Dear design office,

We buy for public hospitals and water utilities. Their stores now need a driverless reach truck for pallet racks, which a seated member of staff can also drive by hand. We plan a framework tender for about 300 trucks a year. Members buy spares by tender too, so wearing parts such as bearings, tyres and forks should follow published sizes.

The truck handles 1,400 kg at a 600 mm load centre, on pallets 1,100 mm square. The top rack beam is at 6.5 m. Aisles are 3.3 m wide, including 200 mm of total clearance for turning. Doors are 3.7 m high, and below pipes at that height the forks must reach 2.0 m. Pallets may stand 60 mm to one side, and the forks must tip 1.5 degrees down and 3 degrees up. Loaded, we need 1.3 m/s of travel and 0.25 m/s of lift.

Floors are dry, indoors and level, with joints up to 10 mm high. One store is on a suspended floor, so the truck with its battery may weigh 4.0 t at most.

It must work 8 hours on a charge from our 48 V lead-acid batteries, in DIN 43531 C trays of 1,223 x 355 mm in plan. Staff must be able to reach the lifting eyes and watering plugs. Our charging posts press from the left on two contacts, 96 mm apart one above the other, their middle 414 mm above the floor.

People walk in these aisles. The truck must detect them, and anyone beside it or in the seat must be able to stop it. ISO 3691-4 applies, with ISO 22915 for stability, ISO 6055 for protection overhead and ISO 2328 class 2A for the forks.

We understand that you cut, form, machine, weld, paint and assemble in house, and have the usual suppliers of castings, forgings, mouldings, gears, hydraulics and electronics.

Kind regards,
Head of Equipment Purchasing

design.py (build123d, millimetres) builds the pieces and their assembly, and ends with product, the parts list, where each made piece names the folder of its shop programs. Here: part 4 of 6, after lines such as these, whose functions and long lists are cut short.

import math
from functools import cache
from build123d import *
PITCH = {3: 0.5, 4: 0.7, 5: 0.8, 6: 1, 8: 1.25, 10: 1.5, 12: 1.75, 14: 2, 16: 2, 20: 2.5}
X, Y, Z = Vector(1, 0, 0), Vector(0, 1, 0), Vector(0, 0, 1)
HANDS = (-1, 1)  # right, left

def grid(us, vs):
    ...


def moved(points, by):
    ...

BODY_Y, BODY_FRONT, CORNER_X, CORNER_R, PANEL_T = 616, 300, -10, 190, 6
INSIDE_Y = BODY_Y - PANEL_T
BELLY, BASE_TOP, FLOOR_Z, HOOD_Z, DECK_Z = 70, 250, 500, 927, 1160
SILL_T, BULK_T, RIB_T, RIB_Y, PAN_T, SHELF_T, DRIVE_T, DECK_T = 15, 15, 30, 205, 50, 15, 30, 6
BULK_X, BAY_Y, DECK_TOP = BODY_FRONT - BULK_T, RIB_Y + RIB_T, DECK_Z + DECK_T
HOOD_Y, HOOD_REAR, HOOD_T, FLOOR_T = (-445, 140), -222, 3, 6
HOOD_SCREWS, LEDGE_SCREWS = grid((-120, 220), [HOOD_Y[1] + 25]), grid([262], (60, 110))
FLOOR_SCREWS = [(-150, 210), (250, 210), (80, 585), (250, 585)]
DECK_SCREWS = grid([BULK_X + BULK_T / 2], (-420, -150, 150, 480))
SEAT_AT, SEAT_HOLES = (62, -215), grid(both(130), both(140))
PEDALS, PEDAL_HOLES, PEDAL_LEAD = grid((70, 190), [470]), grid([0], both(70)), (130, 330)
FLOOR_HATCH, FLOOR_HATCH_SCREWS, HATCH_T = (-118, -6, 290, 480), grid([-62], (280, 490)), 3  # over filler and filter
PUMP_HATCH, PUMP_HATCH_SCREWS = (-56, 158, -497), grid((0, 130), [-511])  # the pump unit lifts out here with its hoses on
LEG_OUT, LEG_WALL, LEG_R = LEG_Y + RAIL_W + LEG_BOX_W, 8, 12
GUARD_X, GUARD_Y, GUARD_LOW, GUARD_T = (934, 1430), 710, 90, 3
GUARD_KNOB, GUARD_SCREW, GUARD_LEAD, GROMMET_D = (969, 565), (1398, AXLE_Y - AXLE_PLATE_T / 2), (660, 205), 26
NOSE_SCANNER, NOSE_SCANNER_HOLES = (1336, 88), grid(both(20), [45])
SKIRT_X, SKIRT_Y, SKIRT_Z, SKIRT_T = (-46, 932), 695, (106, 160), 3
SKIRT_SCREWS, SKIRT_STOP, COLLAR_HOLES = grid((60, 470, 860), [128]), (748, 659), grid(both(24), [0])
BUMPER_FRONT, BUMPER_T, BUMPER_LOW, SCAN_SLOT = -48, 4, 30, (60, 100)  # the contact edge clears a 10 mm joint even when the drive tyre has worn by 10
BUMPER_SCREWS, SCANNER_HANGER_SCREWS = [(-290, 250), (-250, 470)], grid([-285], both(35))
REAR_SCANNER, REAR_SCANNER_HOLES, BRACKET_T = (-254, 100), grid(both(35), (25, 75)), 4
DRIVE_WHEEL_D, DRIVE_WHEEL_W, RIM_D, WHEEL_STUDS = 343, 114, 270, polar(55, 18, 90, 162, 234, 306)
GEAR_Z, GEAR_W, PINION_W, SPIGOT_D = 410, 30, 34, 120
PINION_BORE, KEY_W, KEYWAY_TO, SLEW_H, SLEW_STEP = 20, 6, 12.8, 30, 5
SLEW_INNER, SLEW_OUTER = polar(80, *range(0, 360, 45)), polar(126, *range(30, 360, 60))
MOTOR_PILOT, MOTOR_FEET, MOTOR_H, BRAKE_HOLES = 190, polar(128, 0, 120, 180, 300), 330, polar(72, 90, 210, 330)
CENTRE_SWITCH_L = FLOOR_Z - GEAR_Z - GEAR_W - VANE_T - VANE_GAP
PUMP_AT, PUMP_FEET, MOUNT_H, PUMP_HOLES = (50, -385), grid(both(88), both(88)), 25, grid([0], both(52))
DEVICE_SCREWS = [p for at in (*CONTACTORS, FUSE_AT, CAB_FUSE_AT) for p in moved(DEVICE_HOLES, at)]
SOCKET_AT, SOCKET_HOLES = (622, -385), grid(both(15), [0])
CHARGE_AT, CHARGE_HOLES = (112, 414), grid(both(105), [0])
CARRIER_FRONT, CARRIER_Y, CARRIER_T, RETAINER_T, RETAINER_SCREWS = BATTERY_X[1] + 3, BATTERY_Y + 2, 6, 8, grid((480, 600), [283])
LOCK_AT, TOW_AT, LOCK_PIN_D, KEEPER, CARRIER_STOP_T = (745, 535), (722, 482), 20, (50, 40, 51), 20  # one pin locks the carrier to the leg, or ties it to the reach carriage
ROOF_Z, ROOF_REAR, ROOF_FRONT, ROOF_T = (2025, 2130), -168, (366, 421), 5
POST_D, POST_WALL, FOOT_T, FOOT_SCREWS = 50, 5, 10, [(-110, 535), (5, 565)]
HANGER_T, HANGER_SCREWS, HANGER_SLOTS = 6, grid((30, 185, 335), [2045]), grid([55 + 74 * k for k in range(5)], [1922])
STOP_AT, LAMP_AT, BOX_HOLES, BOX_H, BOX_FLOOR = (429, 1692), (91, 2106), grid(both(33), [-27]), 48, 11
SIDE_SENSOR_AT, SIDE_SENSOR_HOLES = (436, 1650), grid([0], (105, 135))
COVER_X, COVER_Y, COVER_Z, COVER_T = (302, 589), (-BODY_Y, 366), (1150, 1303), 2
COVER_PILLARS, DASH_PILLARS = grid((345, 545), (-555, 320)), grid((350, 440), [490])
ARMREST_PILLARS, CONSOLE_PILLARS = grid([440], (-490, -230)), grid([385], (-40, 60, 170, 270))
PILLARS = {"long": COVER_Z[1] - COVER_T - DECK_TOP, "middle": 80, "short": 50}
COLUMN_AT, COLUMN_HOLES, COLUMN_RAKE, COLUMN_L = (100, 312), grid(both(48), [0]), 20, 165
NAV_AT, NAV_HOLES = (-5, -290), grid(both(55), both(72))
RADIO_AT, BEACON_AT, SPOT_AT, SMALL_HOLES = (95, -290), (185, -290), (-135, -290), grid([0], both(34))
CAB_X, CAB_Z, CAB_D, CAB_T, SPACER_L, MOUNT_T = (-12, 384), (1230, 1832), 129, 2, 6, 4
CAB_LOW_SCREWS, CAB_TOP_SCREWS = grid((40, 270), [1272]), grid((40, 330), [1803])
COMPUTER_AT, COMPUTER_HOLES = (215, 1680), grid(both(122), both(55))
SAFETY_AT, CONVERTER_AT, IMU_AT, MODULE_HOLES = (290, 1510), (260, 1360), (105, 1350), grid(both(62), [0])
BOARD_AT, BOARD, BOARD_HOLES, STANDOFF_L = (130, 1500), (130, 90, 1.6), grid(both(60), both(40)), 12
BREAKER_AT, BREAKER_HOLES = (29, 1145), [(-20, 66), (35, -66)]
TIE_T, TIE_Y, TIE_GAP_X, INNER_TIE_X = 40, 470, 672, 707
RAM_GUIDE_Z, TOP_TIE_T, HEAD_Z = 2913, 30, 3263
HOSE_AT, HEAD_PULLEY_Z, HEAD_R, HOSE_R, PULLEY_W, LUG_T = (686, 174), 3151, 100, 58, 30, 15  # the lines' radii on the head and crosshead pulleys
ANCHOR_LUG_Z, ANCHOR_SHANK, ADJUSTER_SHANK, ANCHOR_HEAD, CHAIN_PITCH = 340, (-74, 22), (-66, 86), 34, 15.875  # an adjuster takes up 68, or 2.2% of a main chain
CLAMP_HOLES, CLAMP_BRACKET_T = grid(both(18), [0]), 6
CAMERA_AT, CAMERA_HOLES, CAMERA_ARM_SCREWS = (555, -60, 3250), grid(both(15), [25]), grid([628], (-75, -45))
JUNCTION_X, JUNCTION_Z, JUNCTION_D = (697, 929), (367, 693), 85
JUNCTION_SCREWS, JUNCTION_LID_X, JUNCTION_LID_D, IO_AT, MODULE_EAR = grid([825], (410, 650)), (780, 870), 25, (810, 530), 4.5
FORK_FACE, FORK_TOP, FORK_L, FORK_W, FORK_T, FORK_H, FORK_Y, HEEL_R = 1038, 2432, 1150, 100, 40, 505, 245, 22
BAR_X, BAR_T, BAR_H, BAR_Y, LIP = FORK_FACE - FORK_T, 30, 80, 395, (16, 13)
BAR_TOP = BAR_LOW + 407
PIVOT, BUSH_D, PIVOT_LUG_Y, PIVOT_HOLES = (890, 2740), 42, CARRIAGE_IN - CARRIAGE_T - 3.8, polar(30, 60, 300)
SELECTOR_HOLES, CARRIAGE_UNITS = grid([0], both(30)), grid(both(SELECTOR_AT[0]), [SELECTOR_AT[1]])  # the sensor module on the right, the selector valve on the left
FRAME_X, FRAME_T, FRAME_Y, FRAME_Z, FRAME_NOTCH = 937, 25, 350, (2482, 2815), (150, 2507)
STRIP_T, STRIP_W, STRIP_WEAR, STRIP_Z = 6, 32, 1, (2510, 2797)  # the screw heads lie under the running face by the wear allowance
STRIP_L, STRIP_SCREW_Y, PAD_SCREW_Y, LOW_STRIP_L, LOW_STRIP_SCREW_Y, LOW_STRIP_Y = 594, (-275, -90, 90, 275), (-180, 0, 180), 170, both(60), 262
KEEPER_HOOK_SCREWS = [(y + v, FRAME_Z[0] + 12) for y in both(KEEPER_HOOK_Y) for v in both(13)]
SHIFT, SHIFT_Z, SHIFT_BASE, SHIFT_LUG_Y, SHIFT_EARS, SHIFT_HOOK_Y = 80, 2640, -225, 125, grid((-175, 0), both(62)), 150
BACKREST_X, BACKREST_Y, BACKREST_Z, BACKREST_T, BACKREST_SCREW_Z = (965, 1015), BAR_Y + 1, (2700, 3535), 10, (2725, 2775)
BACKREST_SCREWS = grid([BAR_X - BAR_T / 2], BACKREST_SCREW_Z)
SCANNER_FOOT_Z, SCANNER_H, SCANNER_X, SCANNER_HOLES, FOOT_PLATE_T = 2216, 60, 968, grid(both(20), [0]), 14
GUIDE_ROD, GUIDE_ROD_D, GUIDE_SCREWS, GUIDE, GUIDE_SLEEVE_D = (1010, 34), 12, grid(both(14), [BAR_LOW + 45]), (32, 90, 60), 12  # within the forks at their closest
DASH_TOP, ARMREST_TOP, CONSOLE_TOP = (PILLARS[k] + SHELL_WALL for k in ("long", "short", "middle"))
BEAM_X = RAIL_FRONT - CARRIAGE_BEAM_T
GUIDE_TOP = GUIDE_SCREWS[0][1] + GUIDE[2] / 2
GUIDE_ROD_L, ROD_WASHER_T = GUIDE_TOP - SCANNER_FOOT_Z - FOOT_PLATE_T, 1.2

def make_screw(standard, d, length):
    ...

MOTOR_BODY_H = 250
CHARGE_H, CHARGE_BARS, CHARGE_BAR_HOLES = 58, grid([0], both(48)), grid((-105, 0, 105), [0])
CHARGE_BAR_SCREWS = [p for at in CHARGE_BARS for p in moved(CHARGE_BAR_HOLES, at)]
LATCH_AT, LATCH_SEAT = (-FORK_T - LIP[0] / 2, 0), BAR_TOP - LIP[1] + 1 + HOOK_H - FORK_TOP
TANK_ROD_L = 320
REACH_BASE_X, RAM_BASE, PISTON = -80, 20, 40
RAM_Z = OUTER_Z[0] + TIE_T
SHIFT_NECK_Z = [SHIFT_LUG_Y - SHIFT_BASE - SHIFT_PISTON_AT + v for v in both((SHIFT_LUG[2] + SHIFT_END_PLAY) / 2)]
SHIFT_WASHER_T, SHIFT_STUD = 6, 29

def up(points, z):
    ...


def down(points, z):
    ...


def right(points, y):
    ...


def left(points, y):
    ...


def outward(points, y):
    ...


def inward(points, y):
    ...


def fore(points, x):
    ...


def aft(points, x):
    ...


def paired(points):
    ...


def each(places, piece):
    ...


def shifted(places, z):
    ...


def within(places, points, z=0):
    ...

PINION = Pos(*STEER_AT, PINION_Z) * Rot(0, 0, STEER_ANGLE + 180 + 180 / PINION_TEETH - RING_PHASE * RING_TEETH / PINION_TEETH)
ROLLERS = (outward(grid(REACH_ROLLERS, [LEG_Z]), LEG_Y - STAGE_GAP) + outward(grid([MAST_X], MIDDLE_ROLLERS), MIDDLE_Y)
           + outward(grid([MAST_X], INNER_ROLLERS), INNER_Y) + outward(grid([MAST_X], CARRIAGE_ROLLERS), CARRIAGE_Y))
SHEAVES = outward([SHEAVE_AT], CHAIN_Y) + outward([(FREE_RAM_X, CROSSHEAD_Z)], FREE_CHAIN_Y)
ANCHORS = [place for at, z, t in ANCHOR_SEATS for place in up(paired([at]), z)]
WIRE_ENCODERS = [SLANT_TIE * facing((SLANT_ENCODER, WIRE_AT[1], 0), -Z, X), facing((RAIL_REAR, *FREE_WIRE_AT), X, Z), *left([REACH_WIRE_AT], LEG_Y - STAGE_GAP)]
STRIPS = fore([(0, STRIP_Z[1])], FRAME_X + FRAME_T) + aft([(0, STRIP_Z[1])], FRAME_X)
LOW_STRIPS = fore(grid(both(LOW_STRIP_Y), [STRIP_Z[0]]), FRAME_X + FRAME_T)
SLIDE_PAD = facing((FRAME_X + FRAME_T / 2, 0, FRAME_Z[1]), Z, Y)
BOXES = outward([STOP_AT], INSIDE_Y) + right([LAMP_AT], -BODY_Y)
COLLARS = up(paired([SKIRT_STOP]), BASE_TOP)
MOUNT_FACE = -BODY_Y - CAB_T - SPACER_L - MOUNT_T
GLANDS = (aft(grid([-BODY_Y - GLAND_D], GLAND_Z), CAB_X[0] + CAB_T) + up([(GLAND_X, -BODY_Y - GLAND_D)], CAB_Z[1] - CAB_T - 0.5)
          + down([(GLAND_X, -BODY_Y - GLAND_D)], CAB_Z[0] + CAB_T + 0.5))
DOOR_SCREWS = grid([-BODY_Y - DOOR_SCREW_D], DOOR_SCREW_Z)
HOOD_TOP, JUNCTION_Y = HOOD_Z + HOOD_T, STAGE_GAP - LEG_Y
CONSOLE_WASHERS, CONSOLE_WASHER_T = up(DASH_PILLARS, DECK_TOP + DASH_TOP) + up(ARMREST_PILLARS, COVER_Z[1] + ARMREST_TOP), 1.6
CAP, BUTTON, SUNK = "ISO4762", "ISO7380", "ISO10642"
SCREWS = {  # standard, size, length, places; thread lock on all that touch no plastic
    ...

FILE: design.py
    "Camera screw": (CAP, 6, 16, fore(moved(CAMERA_HOLES, CAMERA_AT[1:]), CAMERA_AT[0] + BRACKET_T)),
    "Camera arm screw": (BUTTON, 8, 16, up(CAMERA_ARM_SCREWS, HEAD_Z + TIE_T + BRACKET_T)),
    "Carriage unit screw": (CAP, 6, 16, within(aft(CARRIAGE_UNITS, BEAM_X), SELECTOR_HOLES, 6)),
    "Pivot screw": (CAP, 6, 20, inward(moved(PIVOT_HOLES, PIVOT), PIVOT_LUG_Y - 6)),
    "Strip screw": (SUNK, 5, 12, [at for places, ys in ((STRIPS, STRIP_SCREW_Y), (LOW_STRIPS, LOW_STRIP_SCREW_Y), ([SLIDE_PAD], PAD_SCREW_Y)) for at in within(places, grid(ys, [0]), STRIP_T - STRIP_WEAR)]),
    "Shifter hook screw": (SUNK, 8, 45, fore(KEEPER_HOOK_SCREWS, BAR_X)),
    "Shift cylinder screw": (CAP, 10, 30, aft(moved(SHIFT_EARS, (0, SHIFT_Z)), FRAME_X - 12)),
    "Shift lug screw": (CAP, 12, 30, fore(grid([SHIFT_LUG_Y], (SHIFT_Z - 25, SHIFT_Z + 25)), BAR_X - BAR_T + LUG_T)),
    "Backrest screw": (CAP, 12, 30, outward(BACKREST_SCREWS, BACKREST_Y + BACKREST_T)),
    "Guide screw": (BUTTON, 8, 50, fore(GUIDE_SCREWS, BAR_X + GUIDE[0])),
    "Pallet scanner screw": (SUNK, 5, 20, down(moved(SCANNER_HOLES, (SCANNER_X, 0)), SCANNER_FOOT_Z + STRIP_WEAR)),
    "Scanner rod screw": (SUNK, 5, 25, down(paired([GUIDE_ROD]), SCANNER_FOOT_Z + STRIP_WEAR)),
    "Rod stop screw": (CAP, 5, 12, up(paired([GUIDE_ROD]), GUIDE_TOP + ROD_WASHER_T)),
    "Junction screw": (CAP, 6, 16, right(JUNCTION_SCREWS, JUNCTION_Y - MOUNT_T)),
    "Mast module screw": (CAP, 4, 8, right(moved(MODULE_HOLES, IO_AT), JUNCTION_Y - MOUNT_T - MODULE_EAR)),
    "Junction cover screw": (BUTTON, 4, 8, up(grid(JUNCTION_LID_X, [JUNCTION_Y - JUNCTION_LID_D]), JUNCTION_Z[1]) + down(grid(JUNCTION_LID_X, [JUNCTION_Y - JUNCTION_LID_D]), JUNCTION_Z[0])),

    "Post screw": (CAP, 12, 25, up(paired(FOOT_SCREWS), FLOOR_Z + FOOT_T)),
    "Deck screw": (CAP, 8, 20, up(DECK_SCREWS, DECK_TOP)),
    "Floor screw": (BUTTON, 8, 16, up(FLOOR_SCREWS, FLOOR_Z + FLOOR_T)),
    "Hatch screw": (BUTTON, 6, 10, up(FLOOR_HATCH_SCREWS, FLOOR_Z + FLOOR_T + HATCH_T) + up(PUMP_HATCH_SCREWS, HOOD_Z + HATCH_T)),
    "Pedal screw": (CAP, 6, 12, within(up(PEDALS, FLOOR_Z + FLOOR_T), PEDAL_HOLES, 6)),
    "Seat screw": (BUTTON, 8, 16, down(moved(SEAT_HOLES, SEAT_AT), HOOD_Z)),
    "Hood screw": (BUTTON, 8, 16, up(HOOD_SCREWS, FLOOR_Z + HOOD_T) + up(LEDGE_SCREWS, HOOD_TOP)),
    "Deck unit screw": (CAP, 6, 12, up(DEVICE_SCREWS + moved(SOCKET_HOLES, SOCKET_AT) + moved(COLUMN_HOLES, COLUMN_AT), DECK_TOP + 6)),
    "Deck pillar screw": (BUTTON, 6, 16, down(COVER_PILLARS + DASH_PILLARS, DECK_Z)),
    "Cover pillar screw": (BUTTON, 6, 16, down(ARMREST_PILLARS + CONSOLE_PILLARS, COVER_Z[1] - COVER_T)),
    "Cover screw": (BUTTON, 6, 16, up(COVER_PILLARS, COVER_Z[1])),
    "Console screw": (BUTTON, 6, 16, shifted(CONSOLE_WASHERS, CONSOLE_WASHER_T) + up(CONSOLE_PILLARS, COVER_Z[1] + CONSOLE_TOP + 4)),
    "Retainer screw": (BUTTON, 10, 25, outward(RETAINER_SCREWS, CARRIER_Y + RETAINER_T)),
    "Skirt screw": (BUTTON, 6, 12, outward(SKIRT_SCREWS, LEG_OUT + SKIRT_T)),
    "Collar screw": (CAP, 3, 10, within(COLLARS, COLLAR_HOLES, 6)),
    "Nose scanner screw": (BUTTON, 4, 12, outward(moved(NOSE_SCANNER_HOLES, NOSE_SCANNER), GUARD_Y)),
    "Guard screw": (BUTTON, 8, 16, up(paired([GUARD_SCREW]), BASE_TOP + GUARD_T)),
    "Rear scanner screw": (CAP, 5, 12, fore(moved(REAR_SCANNER_HOLES, (0, REAR_SCANNER[1])), REAR_SCANNER[0] + BRACKET_T)),
    "Scanner hanger screw": (BUTTON, 4, 8, up(SCANNER_HANGER_SCREWS, BASE_TOP + BUMPER_T)),
    "Bumper screw": (BUTTON, 10, 16, up(paired(BUMPER_SCREWS), BASE_TOP + BUMPER_T)),
    "Contact screw": (CAP, 6, 20, left(moved(CHARGE_HOLES, CHARGE_AT), BODY_Y + 14)),
    "Contact bar screw": (SUNK, 5, 16, within(left([CHARGE_AT], BODY_Y), CHARGE_BAR_SCREWS, CHARGE_H + 6)),
    "Hanger screw": (BUTTON, 6, 12, inward(HANGER_SCREWS, INSIDE_Y - HANGER_T)),
    "Box screw": (CAP, 4, 16, within(BOXES, BOX_HOLES, BOX_FLOOR)),
    "Side sensor screw": (BUTTON, 6, 16, outward(moved(SIDE_SENSOR_HOLES, SIDE_SENSOR_AT), INSIDE_Y)),
    "Roof screw": (CAP, 5, 10, up(moved(NAV_HOLES, NAV_AT) + [p for at in (RADIO_AT, BEACON_AT, SPOT_AT) for p in moved(SMALL_HOLES, at)], ROOF_Z[1] + 5)),
    "Breaker screw": (CAP, 5, 16, right(moved(BREAKER_HOLES, BREAKER_AT), -BODY_Y - 10)),
    "Cabinet screw": (CAP, 6, 25, right(CAB_TOP_SCREWS, MOUNT_FACE)),
    "Low cabinet screw": (CAP, 6, 20, right(CAB_LOW_SCREWS, MOUNT_FACE)),
    "Module screw": (CAP, 4, 8, right(moved(COMPUTER_HOLES, COMPUTER_AT) + moved(MODULE_HOLES, SAFETY_AT) + moved(MODULE_HOLES, CONVERTER_AT) + moved(SMALL_HOLES, IMU_AT), MOUNT_FACE - 4)),
    "Board screw": (CAP, 3, 6, right(moved(BOARD_HOLES, BOARD_AT), MOUNT_FACE + MOUNT_T - STANDOFF_L - BOARD[2])),
    "Door screw": (BUTTON, 4, 8, aft(DOOR_SCREWS, CAB_X[0]) + fore(DOOR_SCREWS, CAB_X[1])),
}


def screws(name):
    standard, d, length, places = SCREWS[name]
    return each(places, make_screw(standard, d, length))


# ---------------------------------------------------------------- parts list

S235, S355, DC01, C45, ALLOY = "mild steel S235", "structural steel S355", "steel DC01", "steel C45", "alloy steel 42CrMo4"
DARK, RED, LIGHT, ZINC, BLACK, STEEL, ALUMINIUM = "#1b2027 paint", "#cf1f18 paint", "#c4c8c4 paint", "zinc steel", "black plastic", "steel", "aluminium"
MADE = {
    (S355, DARK): """Bulkhead, Sill, Rib, Drive plate, Floor pan, Ballast plate, Pump shelf, Corner shelf, Hood ledge, Reach channel, Track doubler, Right leg, Left leg, Leg cap, Axle plate,
        Stub axle, Reach stop, Right reach plate, Left reach plate, Rear reach beam, Front reach beam, Reach floor, Reach tie, Reach lug, Roller stub, Outer rail, Mast foot,
        Tie pad, Slant tie, Lashing pad, Ram guide, Tie web, Top tie, Right middle rail, Left middle rail, Mast head, Sheave plate, Pulley lug, Foot tie, Inner rail, Inner foot,
        Inner tie, Inner head, Carriage plate, Lower carriage beam, Upper carriage beam, Chain lug, Tilt cheek, Tilt frame, Pivot lug, Tilt lug, Upper fork bar, Lower fork bar,
        Shifter post, Shifter web, Shifter hook, Lower shifter hook, Shift lug, Post tube, Post foot, Roof bar, Carrier keeper, Carrier lug, Carrier stop, Tow lug,
        Mast trunnion, Anchor lug""",
    (S235, DARK): """Battery carrier, Battery retainer, Right post shell, Left post shell, Roof ring, Visor, Roof plate, Deck, Side shelf, Floor plate, Motor hood, Motor cover,
        Right skirt, Left skirt, Right wheel guard, Left wheel guard, Guard lid, Fender, Bumper, Bumper deck, Scanner hanger, Hanger plate, Camera arm, Backrest frame,
        Backrest rail, Backrest bar, Clamp bracket, Bumper bracket, Bumper rib, Hose tray, Carrier rail, Fender cheek, Floor hatch, Pump hatch, Screen bar""",
    (S235, RED): "Right panel, Left panel",
    (S235, LIGHT): "Tray floor, Tray side, Tray end, Tray doubler",
    (S235, ZINC): "Tank clamp, Steering vane",
    (DC01, DARK): "Electrics cover, Cabinet, Cabinet door, Junction cover",
    (DC01, ZINC): "Junction base, Mounting plate, Mast shim",
    (C45, DARK): "Wheel hub",
    (C45, ZINC): "Axle cap, Pinion washer, Sheave shim, Spacer",
    (C45, "blackened steel"): "Chain sheave",
    (ALLOY, "blackened steel"): "Ring gear, Steering pinion, Clevis pin, Tilt pin, Sheave pin, Pulley pin, Crosshead pin, Pivot pin",
    ("stainless steel 303", "stainless steel"): "Scanner rod",
    ("phosphor bronze", "bronze"): "Pivot bush, Wear strip, Lower wear strip, Slide pad",
    ("acetal (POM)", BLACK): "Ram hose pulley, Head pulley, Hose pulley, Scanner guide, Scanner foot",
    ("PC", "clear"): "Mast screen",
    ("ABS", "#1b1e22 plastic"): "Dashboard, Armrest, Console",
    ("HDPE", "#e4e1d3 plastic"): "Oil tank",
    ("FR4", "green"): "Safety board",
}


def listed(text):
    return [name.strip() for name in text.split(",")]


def tapped(d, points, z0, z1, pitch=None, male=False):
    return [{"male": male, "d": d, "pitch": pitch or PITCH[d], "from": [*p, z0], "to": [*p, z1]} for p in points]


def bought(name, finish, kg, material=STEEL, threads=(), **more):
    return {"bought": name, "finish": finish, "material": material, "grams": round(1000 * kg), **({"threads": threads} if threads else {}), **more}


AXIS = [(0, 0)]
GEARBOX = "spur and bevel wheel gearbox 17.96:1, 1500 N m, with taper roller bearings and lip seals"
TRACTION = "AC traction motor 48 V 5.9 kW, 28 N m at 2000 rpm, with encoder, temperature sensor and fan"
STEERING = "steering servo motor 48 V 600 W 2275 rpm with planetary gearbox 25.83:1 and incremental encoder"
PUMP_MOTOR, BRAKE = "AC pump motor 48 V 11 kW at 15% duty, with encoder and fan", "spring-applied disc brake 48 V 45 W 60 N m"
SLEWING, ROLLER, DRIVE_WHEEL = "sealed four-point slewing bearing 120 x 280 x 35", "sealed combined mast roller bearing 120 x 32 with side roller 40 on a setting eccentric", "polyurethane drive wheel 343 x 114"
REACH_CYLINDER, MAIN_RAM = "hydraulic cylinder 50/30 x 460, 145 bar, cushioned at both ends, with transfer pipe", "hydraulic plunger cylinder 48 x 2400, 145 bar, with hose burst valve"
FREE_RAM, TILT_CYLINDER = "hydraulic plunger cylinder 65 x 1241, 145 bar, with hose burst valve", "hydraulic cylinder 50/25 x 26, 145 bar, with position sensor"
SHIFT_CYLINDER, HANDWHEEL_UNIT = "hydraulic cylinder 50/25 x 160, 145 bar, with position sensor", "steer-by-wire handwheel with encoder column"
BEACON, BREAKER = "LED beacon 24 V 3 W", "enclosed circuit breaker 2-pole 60 V DC 16 A"
PLUG = "battery connector DIN 43589 320 A, keyed"
BOUGHT = {
    "Load wheel brake": bought("hydraulic drum brake 188 x 28", STEEL, 2.8),
    "Load tyre": bought("press-on polyurethane tyre 285 x 100 on steel band 230", "#6b4a2e plastic", 5, "polyurethane"),
    "Wheel bearing inner ring": bought("ball bearing 6309-2RS", STEEL, 0.35),
    "Wheel bearing outer ring": bought("ball bearing 6309-2RS", STEEL, 0.48),
    "Hub circlip": bought("circlip DIN 472 100 x 3", "blackened steel", 0.04, "spring steel", flexible=True),
    "Small circlip": bought("circlip DIN 471 20 x 1.2", "blackened steel", 0.002, "spring steel"),
    "Large circlip": bought("circlip DIN 471 35 x 1.5", "blackened steel", 0.004, "spring steel", flexible=True),
    "Gearbox case": bought(GEARBOX, DARK, 23, "cast iron", tapped(10, SLEW_INNER, GEAR_Z, GEAR_Z - 24)),
    "Gearbox input": bought(GEARBOX, STEEL, 1),
    "Gearbox layshaft": bought(GEARBOX, STEEL, 3),
    "Gearbox output": bought(GEARBOX, STEEL, 8, threads=tapped(12, WHEEL_STUDS, -30, -56)),
    "Drive wheel rim": bought(DRIVE_WHEEL, DARK, 14, "cast iron"),
    "Drive tyre": bought(DRIVE_WHEEL, "#b9713c plastic", 5, "polyurethane"),
    "Slewing bearing inner ring": bought(SLEWING, STEEL, 5),
    "Slewing bearing outer ring": bought(SLEWING, STEEL, 6, threads=tapped(10, SLEW_OUTER, SLEW_STEP + SLEW_H, SLEW_STEP)),
    "Traction motor stator": bought(TRACTION, "black paint", 33),
    "Traction motor end shield": bought(TRACTION, ALUMINIUM, 2, ALUMINIUM, tapped(6, BRAKE_HOLES, MOTOR_H - MOTOR_BODY_H, MOTOR_H - MOTOR_BODY_H - 12)),
    "Traction motor rotor": bought(TRACTION, STEEL, 15),
    "Brake magnet": bought(BRAKE, ZINC, 6),
    "Brake disc": bought(BRAKE, STEEL, 0.6),
    "Steering motor": bought(STEERING, "black paint", 10),
    "Steering motor shaft": bought(STEERING, STEEL, 0.5, threads=tapped(8, AXIS, 0.5, 22)),
    "Pinion key": bought("parallel key DIN 6885 B 6 x 6 x 25", STEEL, 0.007),
    "Centre switch": bought("inductive sensor M12 x 1, 24 V, long barrel", "nickel", 0.04, "brass", tapped(12, AXIS, 0, -CENTRE_SWITCH_L, 1, True)),
    "Reach switch": bought("inductive sensor M12 x 1, 24 V, 62 long", "nickel", 0.04, "brass", tapped(12, AXIS, 0, -48, 1, True)),
    "Battery switch": bought("inductive sensor M18 x 1, 24 V, range 12", "nickel", 0.05, "brass", tapped(18, AXIS, 0, 1 - BULK_T, 1, True)),
    "Ultrasonic sensor": bought("ultrasonic sensor M18 x 1, 24 V", "nickel", 0.06, "brass", tapped(18, AXIS, 0, 1 - BAR_T, 1, True)),
    "Rubber mount": bought("rubber mount 40 x 25, M8 stud and socket", "black rubber", 0.08, "rubber NR", tapped(8, AXIS, 0, -13, male=True) + tapped(8, AXIS, MOUNT_H, MOUNT_H - 12)),
    "Reach buffer": bought("rubber buffer 44 x 35, M8 stud", "black rubber", 0.08, "rubber NR", tapped(8, AXIS, 0, -13, male=True)),
    "Pump motor": bought(PUMP_MOTOR, "black paint", 52, threads=tapped(10, PUMP_HOLES, 0, 22)),
    "Pump motor end shield": bought(PUMP_MOTOR, ALUMINIUM, 2, ALUMINIUM),
    "Gear pump": bought("gear pump group 2, 16 ml", ALUMINIUM, 4, ALUMINIUM),
    "Tank rod": {"bought": f"ROD M8x{TANK_ROD_L}"},
    "Rod washer": bought("large washer ISO 7093 M5", ZINC, 0.0015),
    "Console washer": bought("large washer ISO 7093 M6", "blackened steel", 0.003),
    "Screen washer": bought("large washer ISO 7093 M6", "blackened steel", 0.003),
    "Shift washer": bought("heavy washer DIN 7349 M16", ZINC, 0.05),
    "Shift nut": {"bought": "ISO7040 M16"},
    "Grease nipple": bought("grease nipple DIN 71412 A M6", ZINC, 0.003, threads=tapped(6, AXIS, 0, -5.5, male=True)),
    "Lock pin": bought(f"ball lock pin {LOCK_PIN_D} x 50", "stainless steel", 0.2),
    "Guide sleeve": bought(f"spacer sleeve 8.4 x {GUIDE_SLEEVE_D} x {GUIDE[0]}", ZINC, 0.014),
    "Retainer nut": bought("weld nut DIN 929 M10", STEEL, 0.012, threads=tapped(10, AXIS, 0, 8)),
    "Backrest shim": bought("shim ring DIN 988 13 x 19 x 1", STEEL, 0.001),
    "Tank nut": {"bought": "ISO4032 M8"},
    "Tank seal": bought("flat sealing ring 50 x 68 x 2.4", "black rubber", 0.004, "rubber NBR"),
    "Return filter": bought("in-tank return filter 10 um with flange and NBR gasket", ALUMINIUM, 0.7, ALUMINIUM),
    "Filler cap": bought("filler and breather cap with dipstick, flange and NBR gasket", "red plastic", 0.1, "PA6"),
    "Suction strainer": bought("suction strainer with 3/4 BSP elbow, flange and NBR gasket", ZINC, 0.4),
    "Valve block": bought("proportional valve block 24 V, 4 sections, lowering lock, lift pressure sensor, relief 145 bar", "blackened steel", 13),
    "Motor controller": bought("AC motor controller 48 V 350 A, CAN, with brake output", BLACK, 4.5, ALUMINIUM),
    "Steering controller": bought("steering servo controller 48 V 50 A, CAN", BLACK, 1, ALUMINIUM),
    "Steering fuse": bought("fuse 50 A in a covered holder", "grey plastic", 0.15, "PA6"),
    "Brake actuator": bought("spring-applied brake master cylinder with shuttle valve, released by 24 V 30 W", "black paint", 2.5, ALUMINIUM),
    "Harness junction": bought("CAN input and output module 24 V with valve drivers, and terminals that pass the safety circuits through", "grey plastic", 0.6, "PA6"),
    "Reach cylinder barrel": bought(REACH_CYLINDER, "black paint", 7),
    "Reach cylinder rod": bought(REACH_CYLINDER, "chrome", 4),
    "Main ram barrel": bought(MAIN_RAM, DARK, 23, threads=tapped(12, AXIS, 0, 26)),
    "Main ram plunger": bought(MAIN_RAM, "blackened steel", 45, threads=tapped(12, AXIS, HEAD_Z - RAM_Z - 2 * RAM_BASE, HEAD_Z - RAM_Z - 2 * RAM_BASE - 26)),
    "Free ram barrel": bought(FREE_RAM, DARK, 14, threads=tapped(12, AXIS, 0, 24)),
    "Free ram plunger": bought(FREE_RAM, "chrome", 22),
    "Tilt cylinder barrel": bought(TILT_CYLINDER, "black paint", 1.9),
    "Tilt cylinder rod": bought(TILT_CYLINDER, "chrome", 0.7),
    "Shift cylinder barrel": bought(SHIFT_CYLINDER, "black paint", 3),
    "Shift cylinder rod": bought(SHIFT_CYLINDER, "chrome", 1.6, threads=tapped(16, AXIS, SHIFT_NECK_Z[1] + 3, SHIFT_NECK_Z[1] + SHIFT_STUD, male=True)),
    "Roller core": bought(ROLLER, STEEL, 0.8),
    "Roller ring": bought(ROLLER, STEEL, 1.3),
    "Sheave bearing inner ring": bought("double-row ball bearing 3207-2RS", STEEL, 0.19),
    "Sheave bearing outer ring": bought("double-row ball bearing 3207-2RS", STEEL, 0.25),
    "Chain anchor": bought("leaf chain anchor bolt M20 x 96, with pin and split pins", "blackened steel", 0.38, threads=tapped(20, AXIS, *ANCHOR_SHANK[::-1], male=True)),
    "Chain adjuster": bought("leaf chain anchor bolt M20 x 152, with pin and split pins", "blackened steel", 0.52, threads=tapped(20, AXIS, *ADJUSTER_SHANK[::-1], male=True)),
    "Main chain end": bought("end link of a leaf chain LH1044, 67 kN, 189 pitches", "blackened steel", 0.03),
    "Free chain end": bought("end link of a leaf chain LH1044, 67 kN, 101 pitches", "blackened steel", 0.03),
    "Loop clamp": bought("clamp block for six lines", BLACK, 0.06, "PP"),
    "Hose clamp": bought("twin hose clamp with rubber inserts", ZINC, 0.12, threads=tapped(6, CLAMP_HOLES, 0, 14)),
    "Edge trim": bought("rubber edge trim for 15 mm plate, as a ring", "black rubber", 0.07, "rubber NBR", flexible=True),
    "Anchor nut": {"bought": "ISO4032 M20"},
    "Anchor lock nut": {"bought": "ISO4035 M20"},
    "Draw wire encoder": bought("draw-wire encoder 24 V, CAN", ALUMINIUM, 0.4, ALUMINIUM),
    "Mast camera": bought("3D camera 24 V 8 W in a hood", "#3d4650 paint", 1.4, ALUMINIUM, tapped(6, CAMERA_HOLES, 0, 14)),
    "Mast module": bought("CAN sensor module 24 V", "grey plastic", 0.4, "PA6"),
    "Carriage module": bought("CAN sensor module 24 V with valve driver", "grey plastic", 0.2, "PA6"),
    "Selector valve": bought("6/2 selector valve 24 V 20 W with load-holding valves", ZINC, 1.4),
    "Fork": bought("fork arm ISO 2330, class 2A, 1150 x 100 x 40, 1000 kg at 600", DARK, 46, threads=tapped(10, [LATCH_AT], LATCH_SEAT, BAR_TOP - FORK_TOP)),
    "Fork latch": bought("spring index plunger M10", ZINC, 0.06, threads=tapped(10, AXIS, 0, -24, male=True)),
    "Pallet scanner": bought("2D laser pallet scanner 24 V 3 W", BLACK, 0.15, "PC", tapped(5, SCANNER_HOLES, 0, 10)),
    "Nose safety scanner": bought("safety laser scanner 24 V 4 W, 60 wide", BLACK, 0.3, ALUMINIUM, tapped(4, NOSE_SCANNER_HOLES, 0, 12)),
    "Rear safety scanner": bought("safety laser scanner 24 V 7 W, 102 wide", BLACK, 1.1, ALUMINIUM, tapped(5, REAR_SCANNER_HOLES, 0, 12)),
    "Battery cell": bought("lead-acid traction battery cell 2 V 465 Ah, with watering plug", "#4a4c4e plastic", 26.5, "PP"),
    "Battery socket": bought(PLUG, BLACK, 0.4, "PA6"),
    "Battery plug": bought(PLUG, BLACK, 0.4, "PA6"),
    "Level indicator": bought("electrolyte level indicator, snap-in", BLACK, 0.04, "PP"),
    "Contactor": bought("sealed DC contactor 48 V 400 A with mirror contact, coil 24 V", BLACK, 0.9, "PA6"),
    "Main fuse": bought("fuse 300 A in a covered holder", "grey plastic", 0.2, "PA6"),
    "Cabinet fuse": bought("fuse 20 A in a covered holder", "grey plastic", 0.15, "PA6"),
    "Charging block": bought("charging contact base 48 V 200 A", BLACK, 2.5, "PA6", tapped(5, CHARGE_BAR_SCREWS, CHARGE_H, CHARGE_H - 12)),
    "Charging bar": bought("charging contact bar 200 A, 255 x 42", "#d9d9d2 tin", 0.55, "copper"),
    "Pedal": bought("pedal with potentiometer", BLACK, 0.7, "PA6"),
    "Brake pedal": bought("brake pedal with master cylinder, reservoir and switch", BLACK, 1.2, ALUMINIUM),
    "Seat": bought("suspension seat with seat switch", "#33363b fabric", 22, "steel", tapped(8, SEAT_HOLES, 0, 18)),
    "Steering column": bought(HANDWHEEL_UNIT, BLACK, 1.8, ALUMINIUM),
    "Handwheel": bought(HANDWHEEL_UNIT, BLACK, 1, "PA6"),
    "Joystick": bought("CAN joystick 24 V", BLACK, 0.4, "PA6"),
    "Display": bought("CAN display 24 V 4 W", BLACK, 0.5, "PC"),
    **{f"{name.capitalize()} pillar": bought(f"hexagon spacer M6 x {length}, tapped at both ends", ZINC, length / 900, threads=tapped(6, AXIS, 0, 18) + tapped(6, AXIS, length, length - 18)) for name, length in PILLARS.items()},
    "Star knob": bought("star knob DIN 6336 M8 x 12", BLACK, 0.03, "PA6", tapped(8, AXIS, 0, -12, male=True)),
    "Contact edge": bought("safety contact edge 29 x 12", "black rubber", 0.7, "rubber EPDM"),
    "Stop collar": bought("emergency stop contact block with collar, 2 NC", "yellow plastic", 0.06, "PA6", tapped(22, AXIS, 6, -8, 1.5)),
    "Button box": bought("single-station box with contact block", "yellow plastic", 0.15, "PC", tapped(22, AXIS, BOX_H, BOX_H - 14, 1.5)),
    "Emergency stop button": bought("emergency stop mushroom head 40", "#a5161b plastic", 0.04, "PA6", tapped(22, AXIS, 0, -11, 1.5, True)),
    "Status lamp": bought("green LED lamp 24 V 2 W", "#2cf05a plastic", 0.05, "PC", tapped(22, AXIS, 0, -11, 1.5, True)),
    "Reset button": bought("push button head 22, blue", "blue plastic", 0.02, "PA6", tapped(22, AXIS, 0, -14, 1.5, True)),
    "Mode switch": bought("key switch head 22: off, manual, automatic", BLACK, 0.05, "PA6", tapped(22, AXIS, 0, -14, 1.5, True)),
    "Contact block": bought("contact block 24 V with fixing ring", BLACK, 0.03, "PA6", tapped(22, AXIS, 0, -14, 1.5)),
    "Stop contact block": bought("emergency stop contact block 24 V with fixing ring, 2 NC", BLACK, 0.04, "PA6", tapped(22, AXIS, 0, -14, 1.5)),
    "Stop ring": bought("emergency stop background ring 60 x 1", "yellow plastic", 0.003, "PA6"),
    "Side camera": bought("side obstacle camera 24 V 5 W", DARK, 0.9, ALUMINIUM, tapped(6, SIDE_SENSOR_HOLES, 0, 14)),
    "Navigation camera": bought("stereo navigation camera 24 V 10 W", DARK, 1.5, ALUMINIUM),
    "Radio": bought("WLAN client 24 V 4 W", BLACK, 0.2, "ABS"),
    "Beacon base": bought(BEACON, BLACK, 0.08, "ABS", tapped(40, AXIS, 30, 21, 1.5)),
    "Beacon dome": bought(BEACON, "#b9bcc0 plastic", 0.04, "PC", tapped(40, AXIS, 30, 22, 1.5, True)),
    "Spot lamp": bought("blue spot lamp 24 V 6 W on a foot", "black paint", 0.3, ALUMINIUM),
    "Breaker box": bought(BREAKER, "#b9bec6 plastic", 0.6, "ABS"),
    "Breaker window": bought(BREAKER, "#30363f plastic", 0.05, "PC"),
    "Computer": bought("fanless industrial computer 24 V 60 W", "#30343a paint", 3, ALUMINIUM),
    "Safety controller": bought("safety controller 24 V 8 W, PL e, with pulse-tested inputs, monitored reset and two safe outputs", "yellow plastic", 0.5, "PC"),
    "Converter": bought("isolated DC converter 48 V to 24 V 350 W", ALUMINIUM, 0.9, ALUMINIUM),
    "Inertial unit": bought("inertial sensor 24 V, CAN", "orange plastic", 0.08, ALUMINIUM),
    "Door nut": {"bought": "CLINCH M4"},
    "Standoff": {"bought": f"STANDOFF M3x{STANDOFF_L}"},
    "Cable gland": bought("cable gland M20 x 1.5", BLACK, 0.012, "PA6", tapped(20, AXIS, 0, -14, 1.5, True)),
    **{name: bought(f"rubber grommet {GROMMET_D} x 18 for {t} mm sheet", "black rubber", 0.003, "rubber EPDM", flexible=True) for name, t in (("Floor grommet", FLOOR_T), ("Guard grommet", GUARD_T), ("Post grommet", PANEL_T))},
    "Gland nut": {"bought": "ISO4035 M20x1.5"},
    "Pallet": bought("wooden pallet 1100 x 1100", "oak", 16, "pine", prop=True),
    "Carton row": bought("three packed cartons", "#ab8a5c card", 18, "card", prop=True),
    "Carton": bought("packed carton", "#ab8a5c card", 6, "card", prop=True),
    **{name: {"bought": f"{standard} M{d}x{length}", "finish": "blackened steel"} for name, (standard, d, length, places) in SCREWS.items()},
}


# ---------------------------------------------------------------- joins and order of assembly


def copies(text):
    """'Rib 1-2, Sill' stands for Rib-1, Rib-2 and Sill-1."""
    names = []
    for item in listed(text):
        name, _, numbers = item.rpartition(" ") if item[-1].isdigit() else (item, "", "1")
        first, _, last = numbers.partition("-")
        names += [f"{name}-{k}" for k in range(int(first), int(last or first) + 1)]
    return names


def join(how, these, those):
    """Joins one copy to many, or two equal lists pair by pair."""
    a, b = copies(these), copies(those)
    return [[p, q, how] for p, q in zip(a * (len(b) if len(a) == 1 else 1), b)]


WELDS = {  # MAG fillet welds; the nuts are projection welded
    "Bulkhead": "Sill, Rib 1-2, Drive plate, Floor pan 1-2, Right panel, Left panel, Corner shelf, Hood ledge, Reach channel 1-2, Right leg, Left leg, Hose tray",
    "Sill": "Rib 1-2, Floor pan 1-2, Right panel, Left panel, Bumper bracket 1-2",
    "Drive plate": "Rib 1-2, Pump shelf",
    "Right panel, Left panel": "Pump shelf, Corner shelf",
    "Rib 1-2, Rib 1-2": "Floor pan 1-2, Ballast plate 1-2",
    "Floor pan 1-2": "Ballast plate 1-2",
    "Right leg, Left leg, Right leg, Left leg": "Reach channel 1-2, Leg cap 1-2",
    "Right leg, Left leg, Left leg": "Carrier rail 1-2, Carrier keeper",
    "Reach channel 1-2": "Track doubler 1-2",
    "Battery carrier": "Carrier lug, Carrier stop, Retainer nut 1-4",
    "Axle plate 1-2, Axle plate 1-2": "Reach channel 1-2, Stub axle 1-2",
    "Right reach plate": "Rear reach beam, Front reach beam, Reach floor, Reach tie, Roller stub 1-2",
    "Left reach plate": "Rear reach beam, Front reach beam, Reach floor, Reach tie, Roller stub 3-4, Tow lug",
    "Front reach beam": "Reach floor, Reach lug 1-2",
    "Outer rail 1": "Mast foot, Tie pad 1, Lashing pad 1, Ram guide 1, Top tie, Mast trunnion 1, Screen bar 1-2",
    "Outer rail 2": "Mast foot, Tie pad 2, Lashing pad 2, Ram guide 2, Top tie, Mast trunnion 2, Screen bar 1-2",
    "Slant tie": "Tie pad 1-2",
    "Ram guide 1-2": "Tie web 1-2",
    "Top tie": "Tie web 1-2",
    "Mast head": "Right middle rail, Left middle rail, Sheave plate 1-4, Pulley lug 1-2",
    "Right middle rail": "Roller stub 5-6",
    "Left middle rail": "Roller stub 7-8",
    "Inner rail 1": "Inner foot, Inner tie, Inner head, Roller stub 9-10, Anchor lug 1",
    "Inner rail 2": "Inner foot, Inner tie, Inner head, Roller stub 11-12, Anchor lug 2",
    "Inner foot": "Clamp bracket 1-2",
    "Carriage plate 1": "Lower carriage beam, Upper carriage beam, Roller stub 13-15",
    "Carriage plate 2": "Lower carriage beam, Upper carriage beam, Roller stub 16-18",
    "Lower carriage beam": "Chain lug, Tilt cheek 1-2",
    "Tilt frame": "Pivot lug 1-2, Tilt lug 1-4",
    "Upper fork bar": "Shifter post 1-2, Shifter web, Shifter hook 1-2",
    "Lower fork bar": "Shifter post 1-2, Shifter web",
    "Backrest frame": "Backrest rail, Backrest bar 1-4",
    "Backrest rail": "Backrest bar 1-4",
    "Tray floor": "Tray side 1-2, Tray end 1-2",
    "Tray end 1": "Tray side 1-2, Tray doubler 1",
    "Tray end 2": "Tray side 1-2, Tray doubler 2",
    "Roof ring": "Right post shell, Left post shell, Post tube 1-2, Visor, Roof bar 1-4, Roof plate",
    "Post tube 1-2, Post tube 1-2, Post tube 1": "Right post shell, Left post shell, Post foot 1-2, Side shelf",
    "Deck": "Right post shell, Left post shell",
    "Motor hood": "Motor cover",
    "Guard lid 1-2, Guard lid 1-2": "Right wheel guard, Left wheel guard, Fender 1-2",
    "Fender 1-2": "Fender cheek 1-2",
    "Bumper": "Bumper deck, Bumper rib",
}
JOINS = [
    *(pair for these, those in WELDS.items() for pair in join("weld", these, those)),
    *join("press", "Wheel hub 1-2", "Load tyre 1-2"),
    *join("press", "Wheel hub 1, Wheel hub 1-2, Wheel hub 2", "Wheel bearing outer ring 1-4"),
    *join("snap", "Wheel hub 1-2", "Hub circlip 1-2"),
    *join("press", "Traction motor rotor", "Gearbox input, Brake disc"),  # light fits; the keys carry the torque
    *join("press", "Roller stub 1-18", "Roller core 1-18"),
    *join("press", "Chain sheave 1-4", "Sheave bearing outer ring 1-4"),
    *join("press", "Carriage plate 1-2", "Pivot bush 1-2"),
    *join("snap", "Clevis pin 1-3, Tilt pin 1-2", "Small circlip 1-5"),
    *join("snap", "Sheave pin 1-2, Pulley pin 1-2, Crosshead pin, Crosshead pin", "Large circlip 1-6"),
    *join("snap", "Tray end 1-2", "Level indicator 1-2"),
    *join("linked", "Chain anchor 1-2, Chain adjuster 1-2", "Main chain end 1-4"),
    *join("linked", "Chain anchor 3-4, Chain adjuster 3-4", "Free chain end 1-4"),
    *join("snap", "Floor plate, Right wheel guard, Left wheel guard, Right post shell, Bulkhead", "Floor grommet, Guard grommet 1-2, Post grommet, Edge trim"),
    *join("press", "Mounting plate", "Standoff 1-4"),  # self-clinching
    *join("press", "Cabinet", "Door nut 1-4"),  # self-clinching
    *join("glue", "Bumper", "Contact edge"),  # self-adhesive
    *join("rests", "Tray floor", "Battery cell 1-24, Battery carrier"),
    *join("rests", "Pallet", "Fork 1-2, Carton row 1, Carton row 4-5"),
    *join("rests", "Carton row 1-2, Carton row 5, Carton 1", "Carton row 2-3, Carton 1-2"),
]


def put(text, way=Z, travel=300, then=()):
    """One step; then lists further straight moves on the way out."""
    names = [text] if text.startswith("@") else copies(text)
    return [{"put": names, "path": [list(way * travel), *map(list, then)]} if then else {"put": names, "from": list(way), "travel": travel}]


def pair(name, travel, way=Y, count=1, first=1):
    """The right-hand copies from -way, then the left-hand ones from +way."""
    return [step for k, h in enumerate(HANDS) for step in put(f"{name} {first + k * count}-{first + (k + 1) * count - 1}", way * h, travel)]


def along(places, *names, first=1, travel=40, way=1):
    """Copies that go on along the axes of their places; the names are the parts of one unit."""
    return [step for k, place in enumerate(places) for step in put(", ".join(f"{name} {first + k}" for name in names), Plane(place).z_dir * way, travel)]


def drive(name, first=1, last=None, then=()):
    """Screws of one kind, all that point the same way in one step."""
    standard, d, length, places = SCREWS[name]
    ways = {}
    for k in range(first, (last or len(places)) + 1):
        ways.setdefault(tuple(round(v, 4) for v in Plane(places[k - 1]).z_dir), []).append(f"{name} {k}")
    return [step for way, names in ways.items() for step in put(", ".join(names), Vector(way), length + 5, then)]


def group(name, *steps):
    return [{"group": name, "steps": [step for run in steps for step in run]}]


def rollers(first, last, part):
    places = ROLLERS[first - 1:last]
    return along(places, "Roller stub", first=first) if part == "stubs" else along(places, "Roller core", "Roller ring", first=first)


def anchors(first):
    """Two chain anchors or adjusters, each with a nut above its tie, and a nut and a lock nut below."""
    steps = []
    for k in (first, first + 1):
        bolt = f"Chain anchor {k}" if k <= 4 else f"Chain adjuster {k - 4}"
        steps += group(f"anchor {k}", put(bolt), put(f"Anchor nut {k}", -Z, 100)) + put(f"@anchor {k}", Z, 80) + put(f"Anchor nut {k + len(ANCHORS)}", -Z, 46) + put(f"Anchor lock nut {k}", -Z, 28)
    return steps


def sheave(k):
    way = Plane(SHEAVES[k - 1]).z_dir
    bearing = put(f"Sheave bearing inner ring {k}, Sheave bearing outer ring {k}", way, 40)
    return group(f"sheave {k}", put(f"Chain sheave {k}"), bearing, put(f"Sheave shim {k}", -way, 20), put(f"Sheave shim {k + len(SHEAVES)}", way, 20))


def load_wheel(k):
    way = Y * HANDS[k - 1]
    bearings = [step for n in (2 * k - 1, 2 * k) for step in put(f"Wheel bearing inner ring {n}, Wheel bearing outer ring {n}", way, 75)]
    return group(f"load wheel {k}", put(f"Wheel hub {k}"), put(f"Load tyre {k}", way, 110), bearings, put(f"Hub circlip {k}", way, 35)) + put(f"@load wheel {k}", way, 90)


def wheel_guard(k, hand):
    steps = put(f"{hand} wheel guard"), put(f"Guard lid {k}"), put(f"Fender cheek {k}"), put(f"Fender {k}"), put(f"Nose safety scanner {k}", -Z, 120), drive("Nose scanner screw", 2 * k - 1, 2 * k)
    return group(f"wheel guard {k}", *steps, put(f"Guard grommet {k}", X, 20)) + put(f"@wheel guard {k}", Z, 300)


def skirt(k, hand):
    steps = put(f"{hand} skirt"), put(f"Stop collar {k}", Z, 50), drive("Collar screw", 2 * k - 1, 2 * k), put(f"Emergency stop button {k + 2}", Z, 20)
    return group(f"skirt {k}", *steps) + put(f"@skirt {k}", Y * HANDS[k - 1], 100)


CHASSIS = [
    *put("Bulkhead"), *put("Rib 1-2", -X), *put("Drive plate"), *put("Floor pan 1-2", -X, 600), *put("Ballast plate 1-2"), *put("Sill", -X, 560), *put("Pump shelf"), *put("Corner shelf", -X, 560), *put("Hood ledge", -X),
    *put("Right panel", -Y, 700), *put("Left panel", Y, 700), *put("Bumper bracket 1-2", -X), *put("Reach channel 1-2", X), *put("Track doubler 1-2", -Z), *put("Right leg, Left leg", X, 1200), *pair("Axle plate", 150),
    *put("Leg cap 1-2", X, 350), *pair("Stub axle", 40), *put("Carrier rail 1-2, Carrier keeper, Hose tray"),
    *pair("Load wheel brake", 90), *drive("Load brake screw"), *load_wheel(1), *load_wheel(2), *pair("Axle cap", 40), *drive("Axle screw"),
]
DRIVE_UNIT = group(
    "drive unit", put("Gearbox case, Gearbox input, Gearbox layshaft, Gearbox output"), put("Drive wheel rim, Drive tyre", Y, 200), drive("Wheel screw"), put("Ring gear", Z, 80),
    put("Steering vane", Z, 60), drive("Vane screw"), put("Slewing bearing inner ring, Slewing bearing outer ring", Z, 60), drive("Inner ring screw"))
MOTOR_BAY = [
    *put("Motor controller 1-2, Steering controller, Steering fuse, Harness junction, Valve block", -X, 90), *drive("Inverter screw", then=[X * -100, Z * 700]), *drive("Valve screw", then=[X * -100, Z * 700]),
    *put("Reach switch", -X, 100, [Z * -300]), *put("Battery switch", -X, 100, [Z * 600]),
    *DRIVE_UNIT, *put("@drive unit", -Z, 450), *drive("Outer ring screw"), *put("Centre switch", Z, 70),
    *put("Traction motor stator, Traction motor end shield, Traction motor rotor", Z, 750), *drive("Motor screw"), *put("Brake magnet, Brake disc", Z, 60), *drive("Brake screw"),
    *group("steering motor", put("Steering motor, Steering motor shaft"), put("Pinion key", Plane(PINION).x_dir, 20), put("Steering pinion", -Z, 50), put("Pinion washer", -Z, 20), drive("Pinion screw")),
    *put("@steering motor", Z, 800), *drive("Steering motor screw"), *put("Rubber mount 1-4", Z, 30),
    *group("pump unit", put("Pump motor, Pump motor end shield"), put("Gear pump", -Z, 30), drive("Pump screw")), *put("@pump unit", Z, 800), *drive("Pump motor screw"),
    *put("Oil tank", Z, 1100), *put("Tank seal 1-3", Z, 20), *put("Tank rod 1-2", Z, 40), *put("Tank clamp", Z, 900), *put("Tank nut 1-2", Z, 30),
    *put("Return filter, Filler cap, Suction strainer", Z, 290), *drive("Flange screw"),
    *put("Reach cylinder barrel, Reach cylinder rod", X, 1500), *drive("Reach cylinder screw"), *put("Reach buffer 1-2", X, 30), *put("Edge trim", X, 25),
    *put("Loop clamp 1"), *drive("Loop clamp screw", 1, 2),
]
CARRIER = group("carrier", put("Battery carrier"), put("Carrier lug, Carrier stop", -Z, 100), pair("Retainer nut", 20, -Y, 2))
BATTERY = group(
    "battery", put("Tray floor"), put("Tray side 1", -X), put("Tray side 2", X), pair("Tray end", 50), pair("Tray doubler", 50), put("Battery cell 1-24", Z, 850), pair("Level indicator", 20))
REACH_CARRIAGE = group(
    "reach carriage", put("Front reach beam"), put("Reach lug 1-2", -X), put("Reach floor", -X), put("Rear reach beam", -X), put("Right reach plate", -Y), put("Left reach plate", Y), put("Reach tie"),
    put("Tow lug", Y, 80), rollers(1, 4, "stubs"), rollers(1, 4, "rollers"), put("Hose clamp 1-2", X, 30), drive("Hose clamp screw", 1, 4), put("Loop clamp 2", Z, 50), drive("Loop clamp screw", 3, 4))
SHIFT_CYLINDER_STEPS = group("shift cylinder", put("Shift cylinder barrel, Shift cylinder rod"), put("Shift lug", Y, 80), put("Shift washer", Y, 40), put("Shift nut", Y, 30))
TILT_FRAME = group(
    "tilt frame", put("Tilt frame"), put("Pivot lug 1-2, Tilt lug 1-4", -X, 100), put("Wear strip 1, Lower wear strip 1-2", X, 40), put("Wear strip 2", Z, 60), put("Slide pad"), drive("Strip screw"),
    put("Grease nipple 1-2", -X, 20), SHIFT_CYLINDER_STEPS, put("@shift cylinder", -X, 150), drive("Shift cylinder screw"))
SHIFTER = group(
    "shifter", put("Lower fork bar"), put("Shifter post 1-2, Shifter web"), put("Upper fork bar"), put("Shifter hook 1-2", -X, 80), put("Grease nipple 5-6", Z, 20))
CARRIAGE = group(
    "fork carriage", put("Lower carriage beam"), put("Chain lug, Tilt cheek 1-2", -X), pair("Carriage plate", 100), put("Upper carriage beam", X), rollers(13, 18, "stubs"),
    pair("Pivot bush", 40, -Y), anchors(7), put("Carriage module, Selector valve", -X, 150), drive("Carriage unit screw"),
    put("Tilt cylinder barrel 1, Tilt cylinder rod 1", -Z, 100), put("Tilt cylinder barrel 2, Tilt cylinder rod 2", -Z, 100), pair("Tilt pin", 140, -Y), pair("Small circlip", 8, first=4), rollers(13, 18, "rollers"),
    TILT_FRAME, put("@tilt frame", X, 150), pair("Pivot pin", 60, -Y), drive("Pivot screw"), pair("Grease nipple", 20, -Y, first=3), pair("Clevis pin", 75, -Y, first=2), pair("Small circlip", 8, first=2))
FREE_RAM_STEPS = [
    *group("free ram", put("Free ram barrel, Free ram plunger"), put("Crosshead pin", -Y, 250)), *put("@free ram", Z, 3100), *drive("Free ram screw"),
    *sheave(3), *sheave(4), *put("@sheave 3", -Y, 75), *put("@sheave 4", Y, 75), *pair("Hose pulley", 40), *pair("Large circlip", 10, first=5),
]
INNER_STAGE = group(
    "inner stage", put("Inner foot"), put("Clamp bracket 1-2"), put("Inner rail 1-2", X), put("Inner tie, Inner head, Anchor lug 1-2", -X), rollers(9, 12, "stubs"), rollers(9, 12, "rollers"),
    anchors(3), anchors(5), put("Hose clamp 3-4", -X, 40), drive("Hose clamp screw", 5, 8),
    FREE_RAM_STEPS, CARRIAGE, put("@fork carriage", -Z, 3100), put("Draw wire encoder 2", X, 200), drive("Encoder screw", 3, 4))
MIDDLE_STAGE = group(
    "middle stage", put("Mast head"), put("Sheave plate 1-4, Pulley lug 1-2", -Z), put("Right middle rail, Left middle rail", X), rollers(5, 8, "stubs"), rollers(5, 8, "rollers"),
    sheave(1), sheave(2), put("@sheave 1", -X, 150), put("@sheave 2", -X, 150), pair("Sheave pin", 70), pair("Large circlip", 10, -Y),
    put("Ram hose pulley, Head pulley", X, 60), put("Pulley pin 1-2", X, 60), put("Large circlip 3-4", -X, 10),
    INNER_STAGE, put("@inner stage", -Z, 3300), put("Foot tie", -X, 60), drive("Foot tie screw"))

MAST = group(
    "mast", put("Mast foot"), put("Outer rail 1-2", X), pair("Tie pad", 50), pair("Lashing pad", 50), put("Slant tie", -X), put("Ram guide 1-2", -X), put("Tie web 1-2"), put("Top tie"),
    pair("Mast trunnion", 50), put("Screen bar 1-2", -X),
    along(WIRE_ENCODERS[:1], "Draw wire encoder", travel=60), drive("Encoder screw", 1, 2, [Plane(WIRE_ENCODERS[0]).z_dir * 40, X * -300]),
    put("Main ram barrel 1, Main ram plunger 1", Z, 3100), put("Main ram barrel 2, Main ram plunger 2", Z, 3100), drive("Ram foot screw"), anchors(1),
    MIDDLE_STAGE, put("@middle stage", Z, 3300), drive("Ram head screw"),
    group("camera", put("Camera arm"), put("Mast camera", -X, 30), drive("Camera screw")), put("@camera", Z, 160), drive("Camera arm screw"),
    [{"put": copies("Main chain end 1-4, Free chain end 1-4"), "in_place": "threaded"}],
    put("Mast screen", -X, 100), put("Screen washer 1-6", -X, 20), drive("Screen screw"))
PALLET_SCANNER = group(
    "pallet scanner", put("Scanner guide"), put("Scanner rod 1-2", Z, 330), put("Rod washer 1-2", Z, 10), drive("Rod stop screw"),
    group("scanner foot", put("Scanner foot"), put("Pallet scanner"), drive("Pallet scanner screw")),
    put("@scanner foot", -Z, 80), drive("Scanner rod screw"))
FRONT_END = [
    *SHIFTER, *put("@shifter", -Y, 800), *drive("Shift lug screw"), *put("Lower shifter hook 1-2", -Z, 60), *drive("Shifter hook screw"),
    *put("Ultrasonic sensor", X, 40), *PALLET_SCANNER, *put("@pallet scanner", X, 120), *put("Guide sleeve 1-2", X, 40), *drive("Guide screw"),
    *pair("Fork", 250), *put("Fork latch 1-2", Z, 55),
    *group("backrest", put("Backrest frame"), put("Backrest bar 1-4", X), put("Backrest rail", X)), *put("@backrest", Z, 300), *put("Backrest shim 1-4", X, 45), *drive("Backrest screw"),
]
GUARD = group(
    "guard", put("Roof ring"), put("Roof bar 1-4"), put("Visor", X), put("Post tube 1-2", -Z), put("Roof plate"), put("Post foot 1-2", -Z), put("Right post shell", -Y), put("Left post shell", Y),
    put("Side shelf", Y), put("Deck", X, 700))
CAB = [
    *put("Floor plate", Z, 700), *drive("Floor screw"), *put("Floor grommet", Z, 20), *put("Brake pedal, Pedal, Floor hatch", Z, 700), *drive("Pedal screw"), *drive("Hatch screw", 1, 2),
    *GUARD, *put("@guard", Z, 700), *drive("Deck screw"),
    *(step for k, h in enumerate(HANDS) for n, aside in ((1, Y * (-35 * h)), (2, Vector(-115, -65 * h))) for step in drive("Post screw", 2 * k + n, 2 * k + n, [Z * 270, aside, Y * (-250 * h), X * -400])),
    *put("Pump hatch", Z, 40, [Y * 400, X * -600]), *drive("Hatch screw", 3, 4, [Y * 400, X * -600]),
    *group("hood", put("Motor hood"), put("Motor cover", -X), put("Seat"), drive("Seat screw")), *put("@hood", Z, 70, [X * -600]), *drive("Hood screw", then=[Z * 80, Y * 200, X * -700]),
    *put("Brake actuator", -X, 600), *drive("Actuator screw", then=[X * -600]),
    *put("Contactor 1-3, Main fuse, Cabinet fuse"), *put("Battery socket, Battery plug"), *drive("Deck unit screw", 1, 12, [Z * 130, X * 400]), *put("Long pillar 1-6"), *drive("Deck pillar screw"),
    *put("Dashboard", Z, 200), *put("Steering column, Handwheel"), *drive("Deck unit screw", 13, 14, [Y * -150, X * -600]),
    *group("electrics cover", put("Electrics cover"), put("Middle pillar 1-4, Short pillar 1-2"), drive("Cover pillar screw")), *put("@electrics cover", Z, 200), *drive("Cover screw"),
    *group("console", put("Console"), put("Stop ring", Z, 20), put("Emergency stop button 5", Z, 20), put("Stop contact block", -Z, 100)),
    *put("Armrest", Z, 160), *put("@console", Z, 160), *put("Joystick, Display", Z, 80), *put("Console washer 1-4", Z, 20), *drive("Console screw"),
    *BATTERY, *put("@battery", -Y, 1300), *pair("Battery retainer", 50), *drive("Retainer screw"), *put("Lock pin", Z, 60),
]
CABINET_STEPS = [
    *put("Spacer 1-2", -Y, 20), *group("cabinet", put("Cabinet"), pair("Door nut", 10, -X, 2)), *put("@cabinet", -Y, 50), *put("Spacer 3-6", -Y, 130),
    *group("mounting plate", put("Mounting plate"), put("Standoff 1-4", Y, 20), put("Safety board", -Y, 30), drive("Board screw"), put("Computer, Safety controller, Converter, Inertial unit", -Y, 30), drive("Module screw")),
    *put("@mounting plate", -Y, 140), *drive("Cabinet screw"), *drive("Low cabinet screw"), *along(GLANDS, "Cable gland", travel=20), *along(GLANDS, "Gland nut", travel=13, way=-1),
    *put("Reset button, Mode switch", X, 20), *put("Contact block 1-2", -X, 14, [Y * -100]), *put("Cabinet door", -Y, 40), *drive("Door screw"),
]
UNDER_VISOR = [Z * -60, X * 1200]
AUTOMATION = [
    *skirt(1, "Right"), *skirt(2, "Left"), *drive("Skirt screw"), *wheel_guard(1, "Right"), *wheel_guard(2, "Left"), *put("Star knob 1-2", Z, 20), *drive("Guard screw"),
    *group("bumper", put("Bumper"), put("Bumper rib", X, 400), put("Bumper deck"), put("Contact edge", -X, 400),
           group("rear scanner", put("Scanner hanger"), put("Rear safety scanner", -X, 80), drive("Rear scanner screw")), put("@rear scanner", X, 350), drive("Scanner hanger screw")),
    *put("@bumper", -X, 300), *drive("Bumper screw"), *put("Charging block", Y, 80), *drive("Contact screw"), *put("Charging bar 1-2", Y, 20), *drive("Contact bar screw"),
    *(step for k, h in enumerate(HANDS) for step in put(f"Hanger plate {k + 1}", Y * -h, 40, UNDER_VISOR) + drive("Hanger screw", 3 * k + 1, 3 * k + 3, UNDER_VISOR)),
    *along(BOXES, "Button box"), *drive("Box screw"), *pair("Emergency stop button", 20), *put("Status lamp", -Y, 20),
    *pair("Side camera", 40, -Y), *drive("Side sensor screw"), *put("Navigation camera, Radio, Spot lamp"), *put("Beacon base, Beacon dome"), *drive("Roof screw"),
    *put("Post grommet", -Y, 20), *put("Breaker box, Breaker window", -Y, 50), *drive("Breaker screw"), *CABINET_STEPS,
    *put("Junction base", -Y, 300), *drive("Junction screw"), *put("Mast module", -Y, 300), *drive("Mast module screw"), *put("Junction cover", -Y, 300), *drive("Junction cover screw"),
    *put("Draw wire encoder 3", Y, 300), *drive("Encoder screw", 5, 6),
]
ORDER = [
    *CHASSIS, *MOTOR_BAY, *CARRIER, *put("@carrier", Z, 1000), *REACH_CARRIAGE, *put("@reach carriage", X, 1150), *put("Clevis pin 1", Y, 75, [Z * 110, X * 1000]), *put("Small circlip 1", -Y, 8, [Z * 110, X * 1000]),
    *pair("Reach stop", 50, -Y), *drive("Reach stop screw"),
    *CAB, *MAST, *put("@mast", Z, 40, [X * 1100]), *put("Mast shim 1-4", X, 650), *drive("Mast screw"), *FRONT_END, *AUTOMATION,
    *put("Pallet", X, 1200), *put("Carton row 1, Carton row 4-5"), *put("Carton row 2, Carton 1"), *put("Carton row 3, Carton 2"),
]


# ---------------------------------------------------------------- bodies and joints


def members(steps):
    """Every copy that these steps put."""
    return [name for step in steps for name in (members(step["steps"]) if "steps" in step else step["put"]) if not name.startswith("@")]


def bodies(*claims):
    """A copy belongs to the first body that claims it."""
    taken, found = set(), {}
    for name, names in claims:
        found[name] = [copy for copy in dict.fromkeys(names) if copy not in taken]
        taken.update(names)
    return found
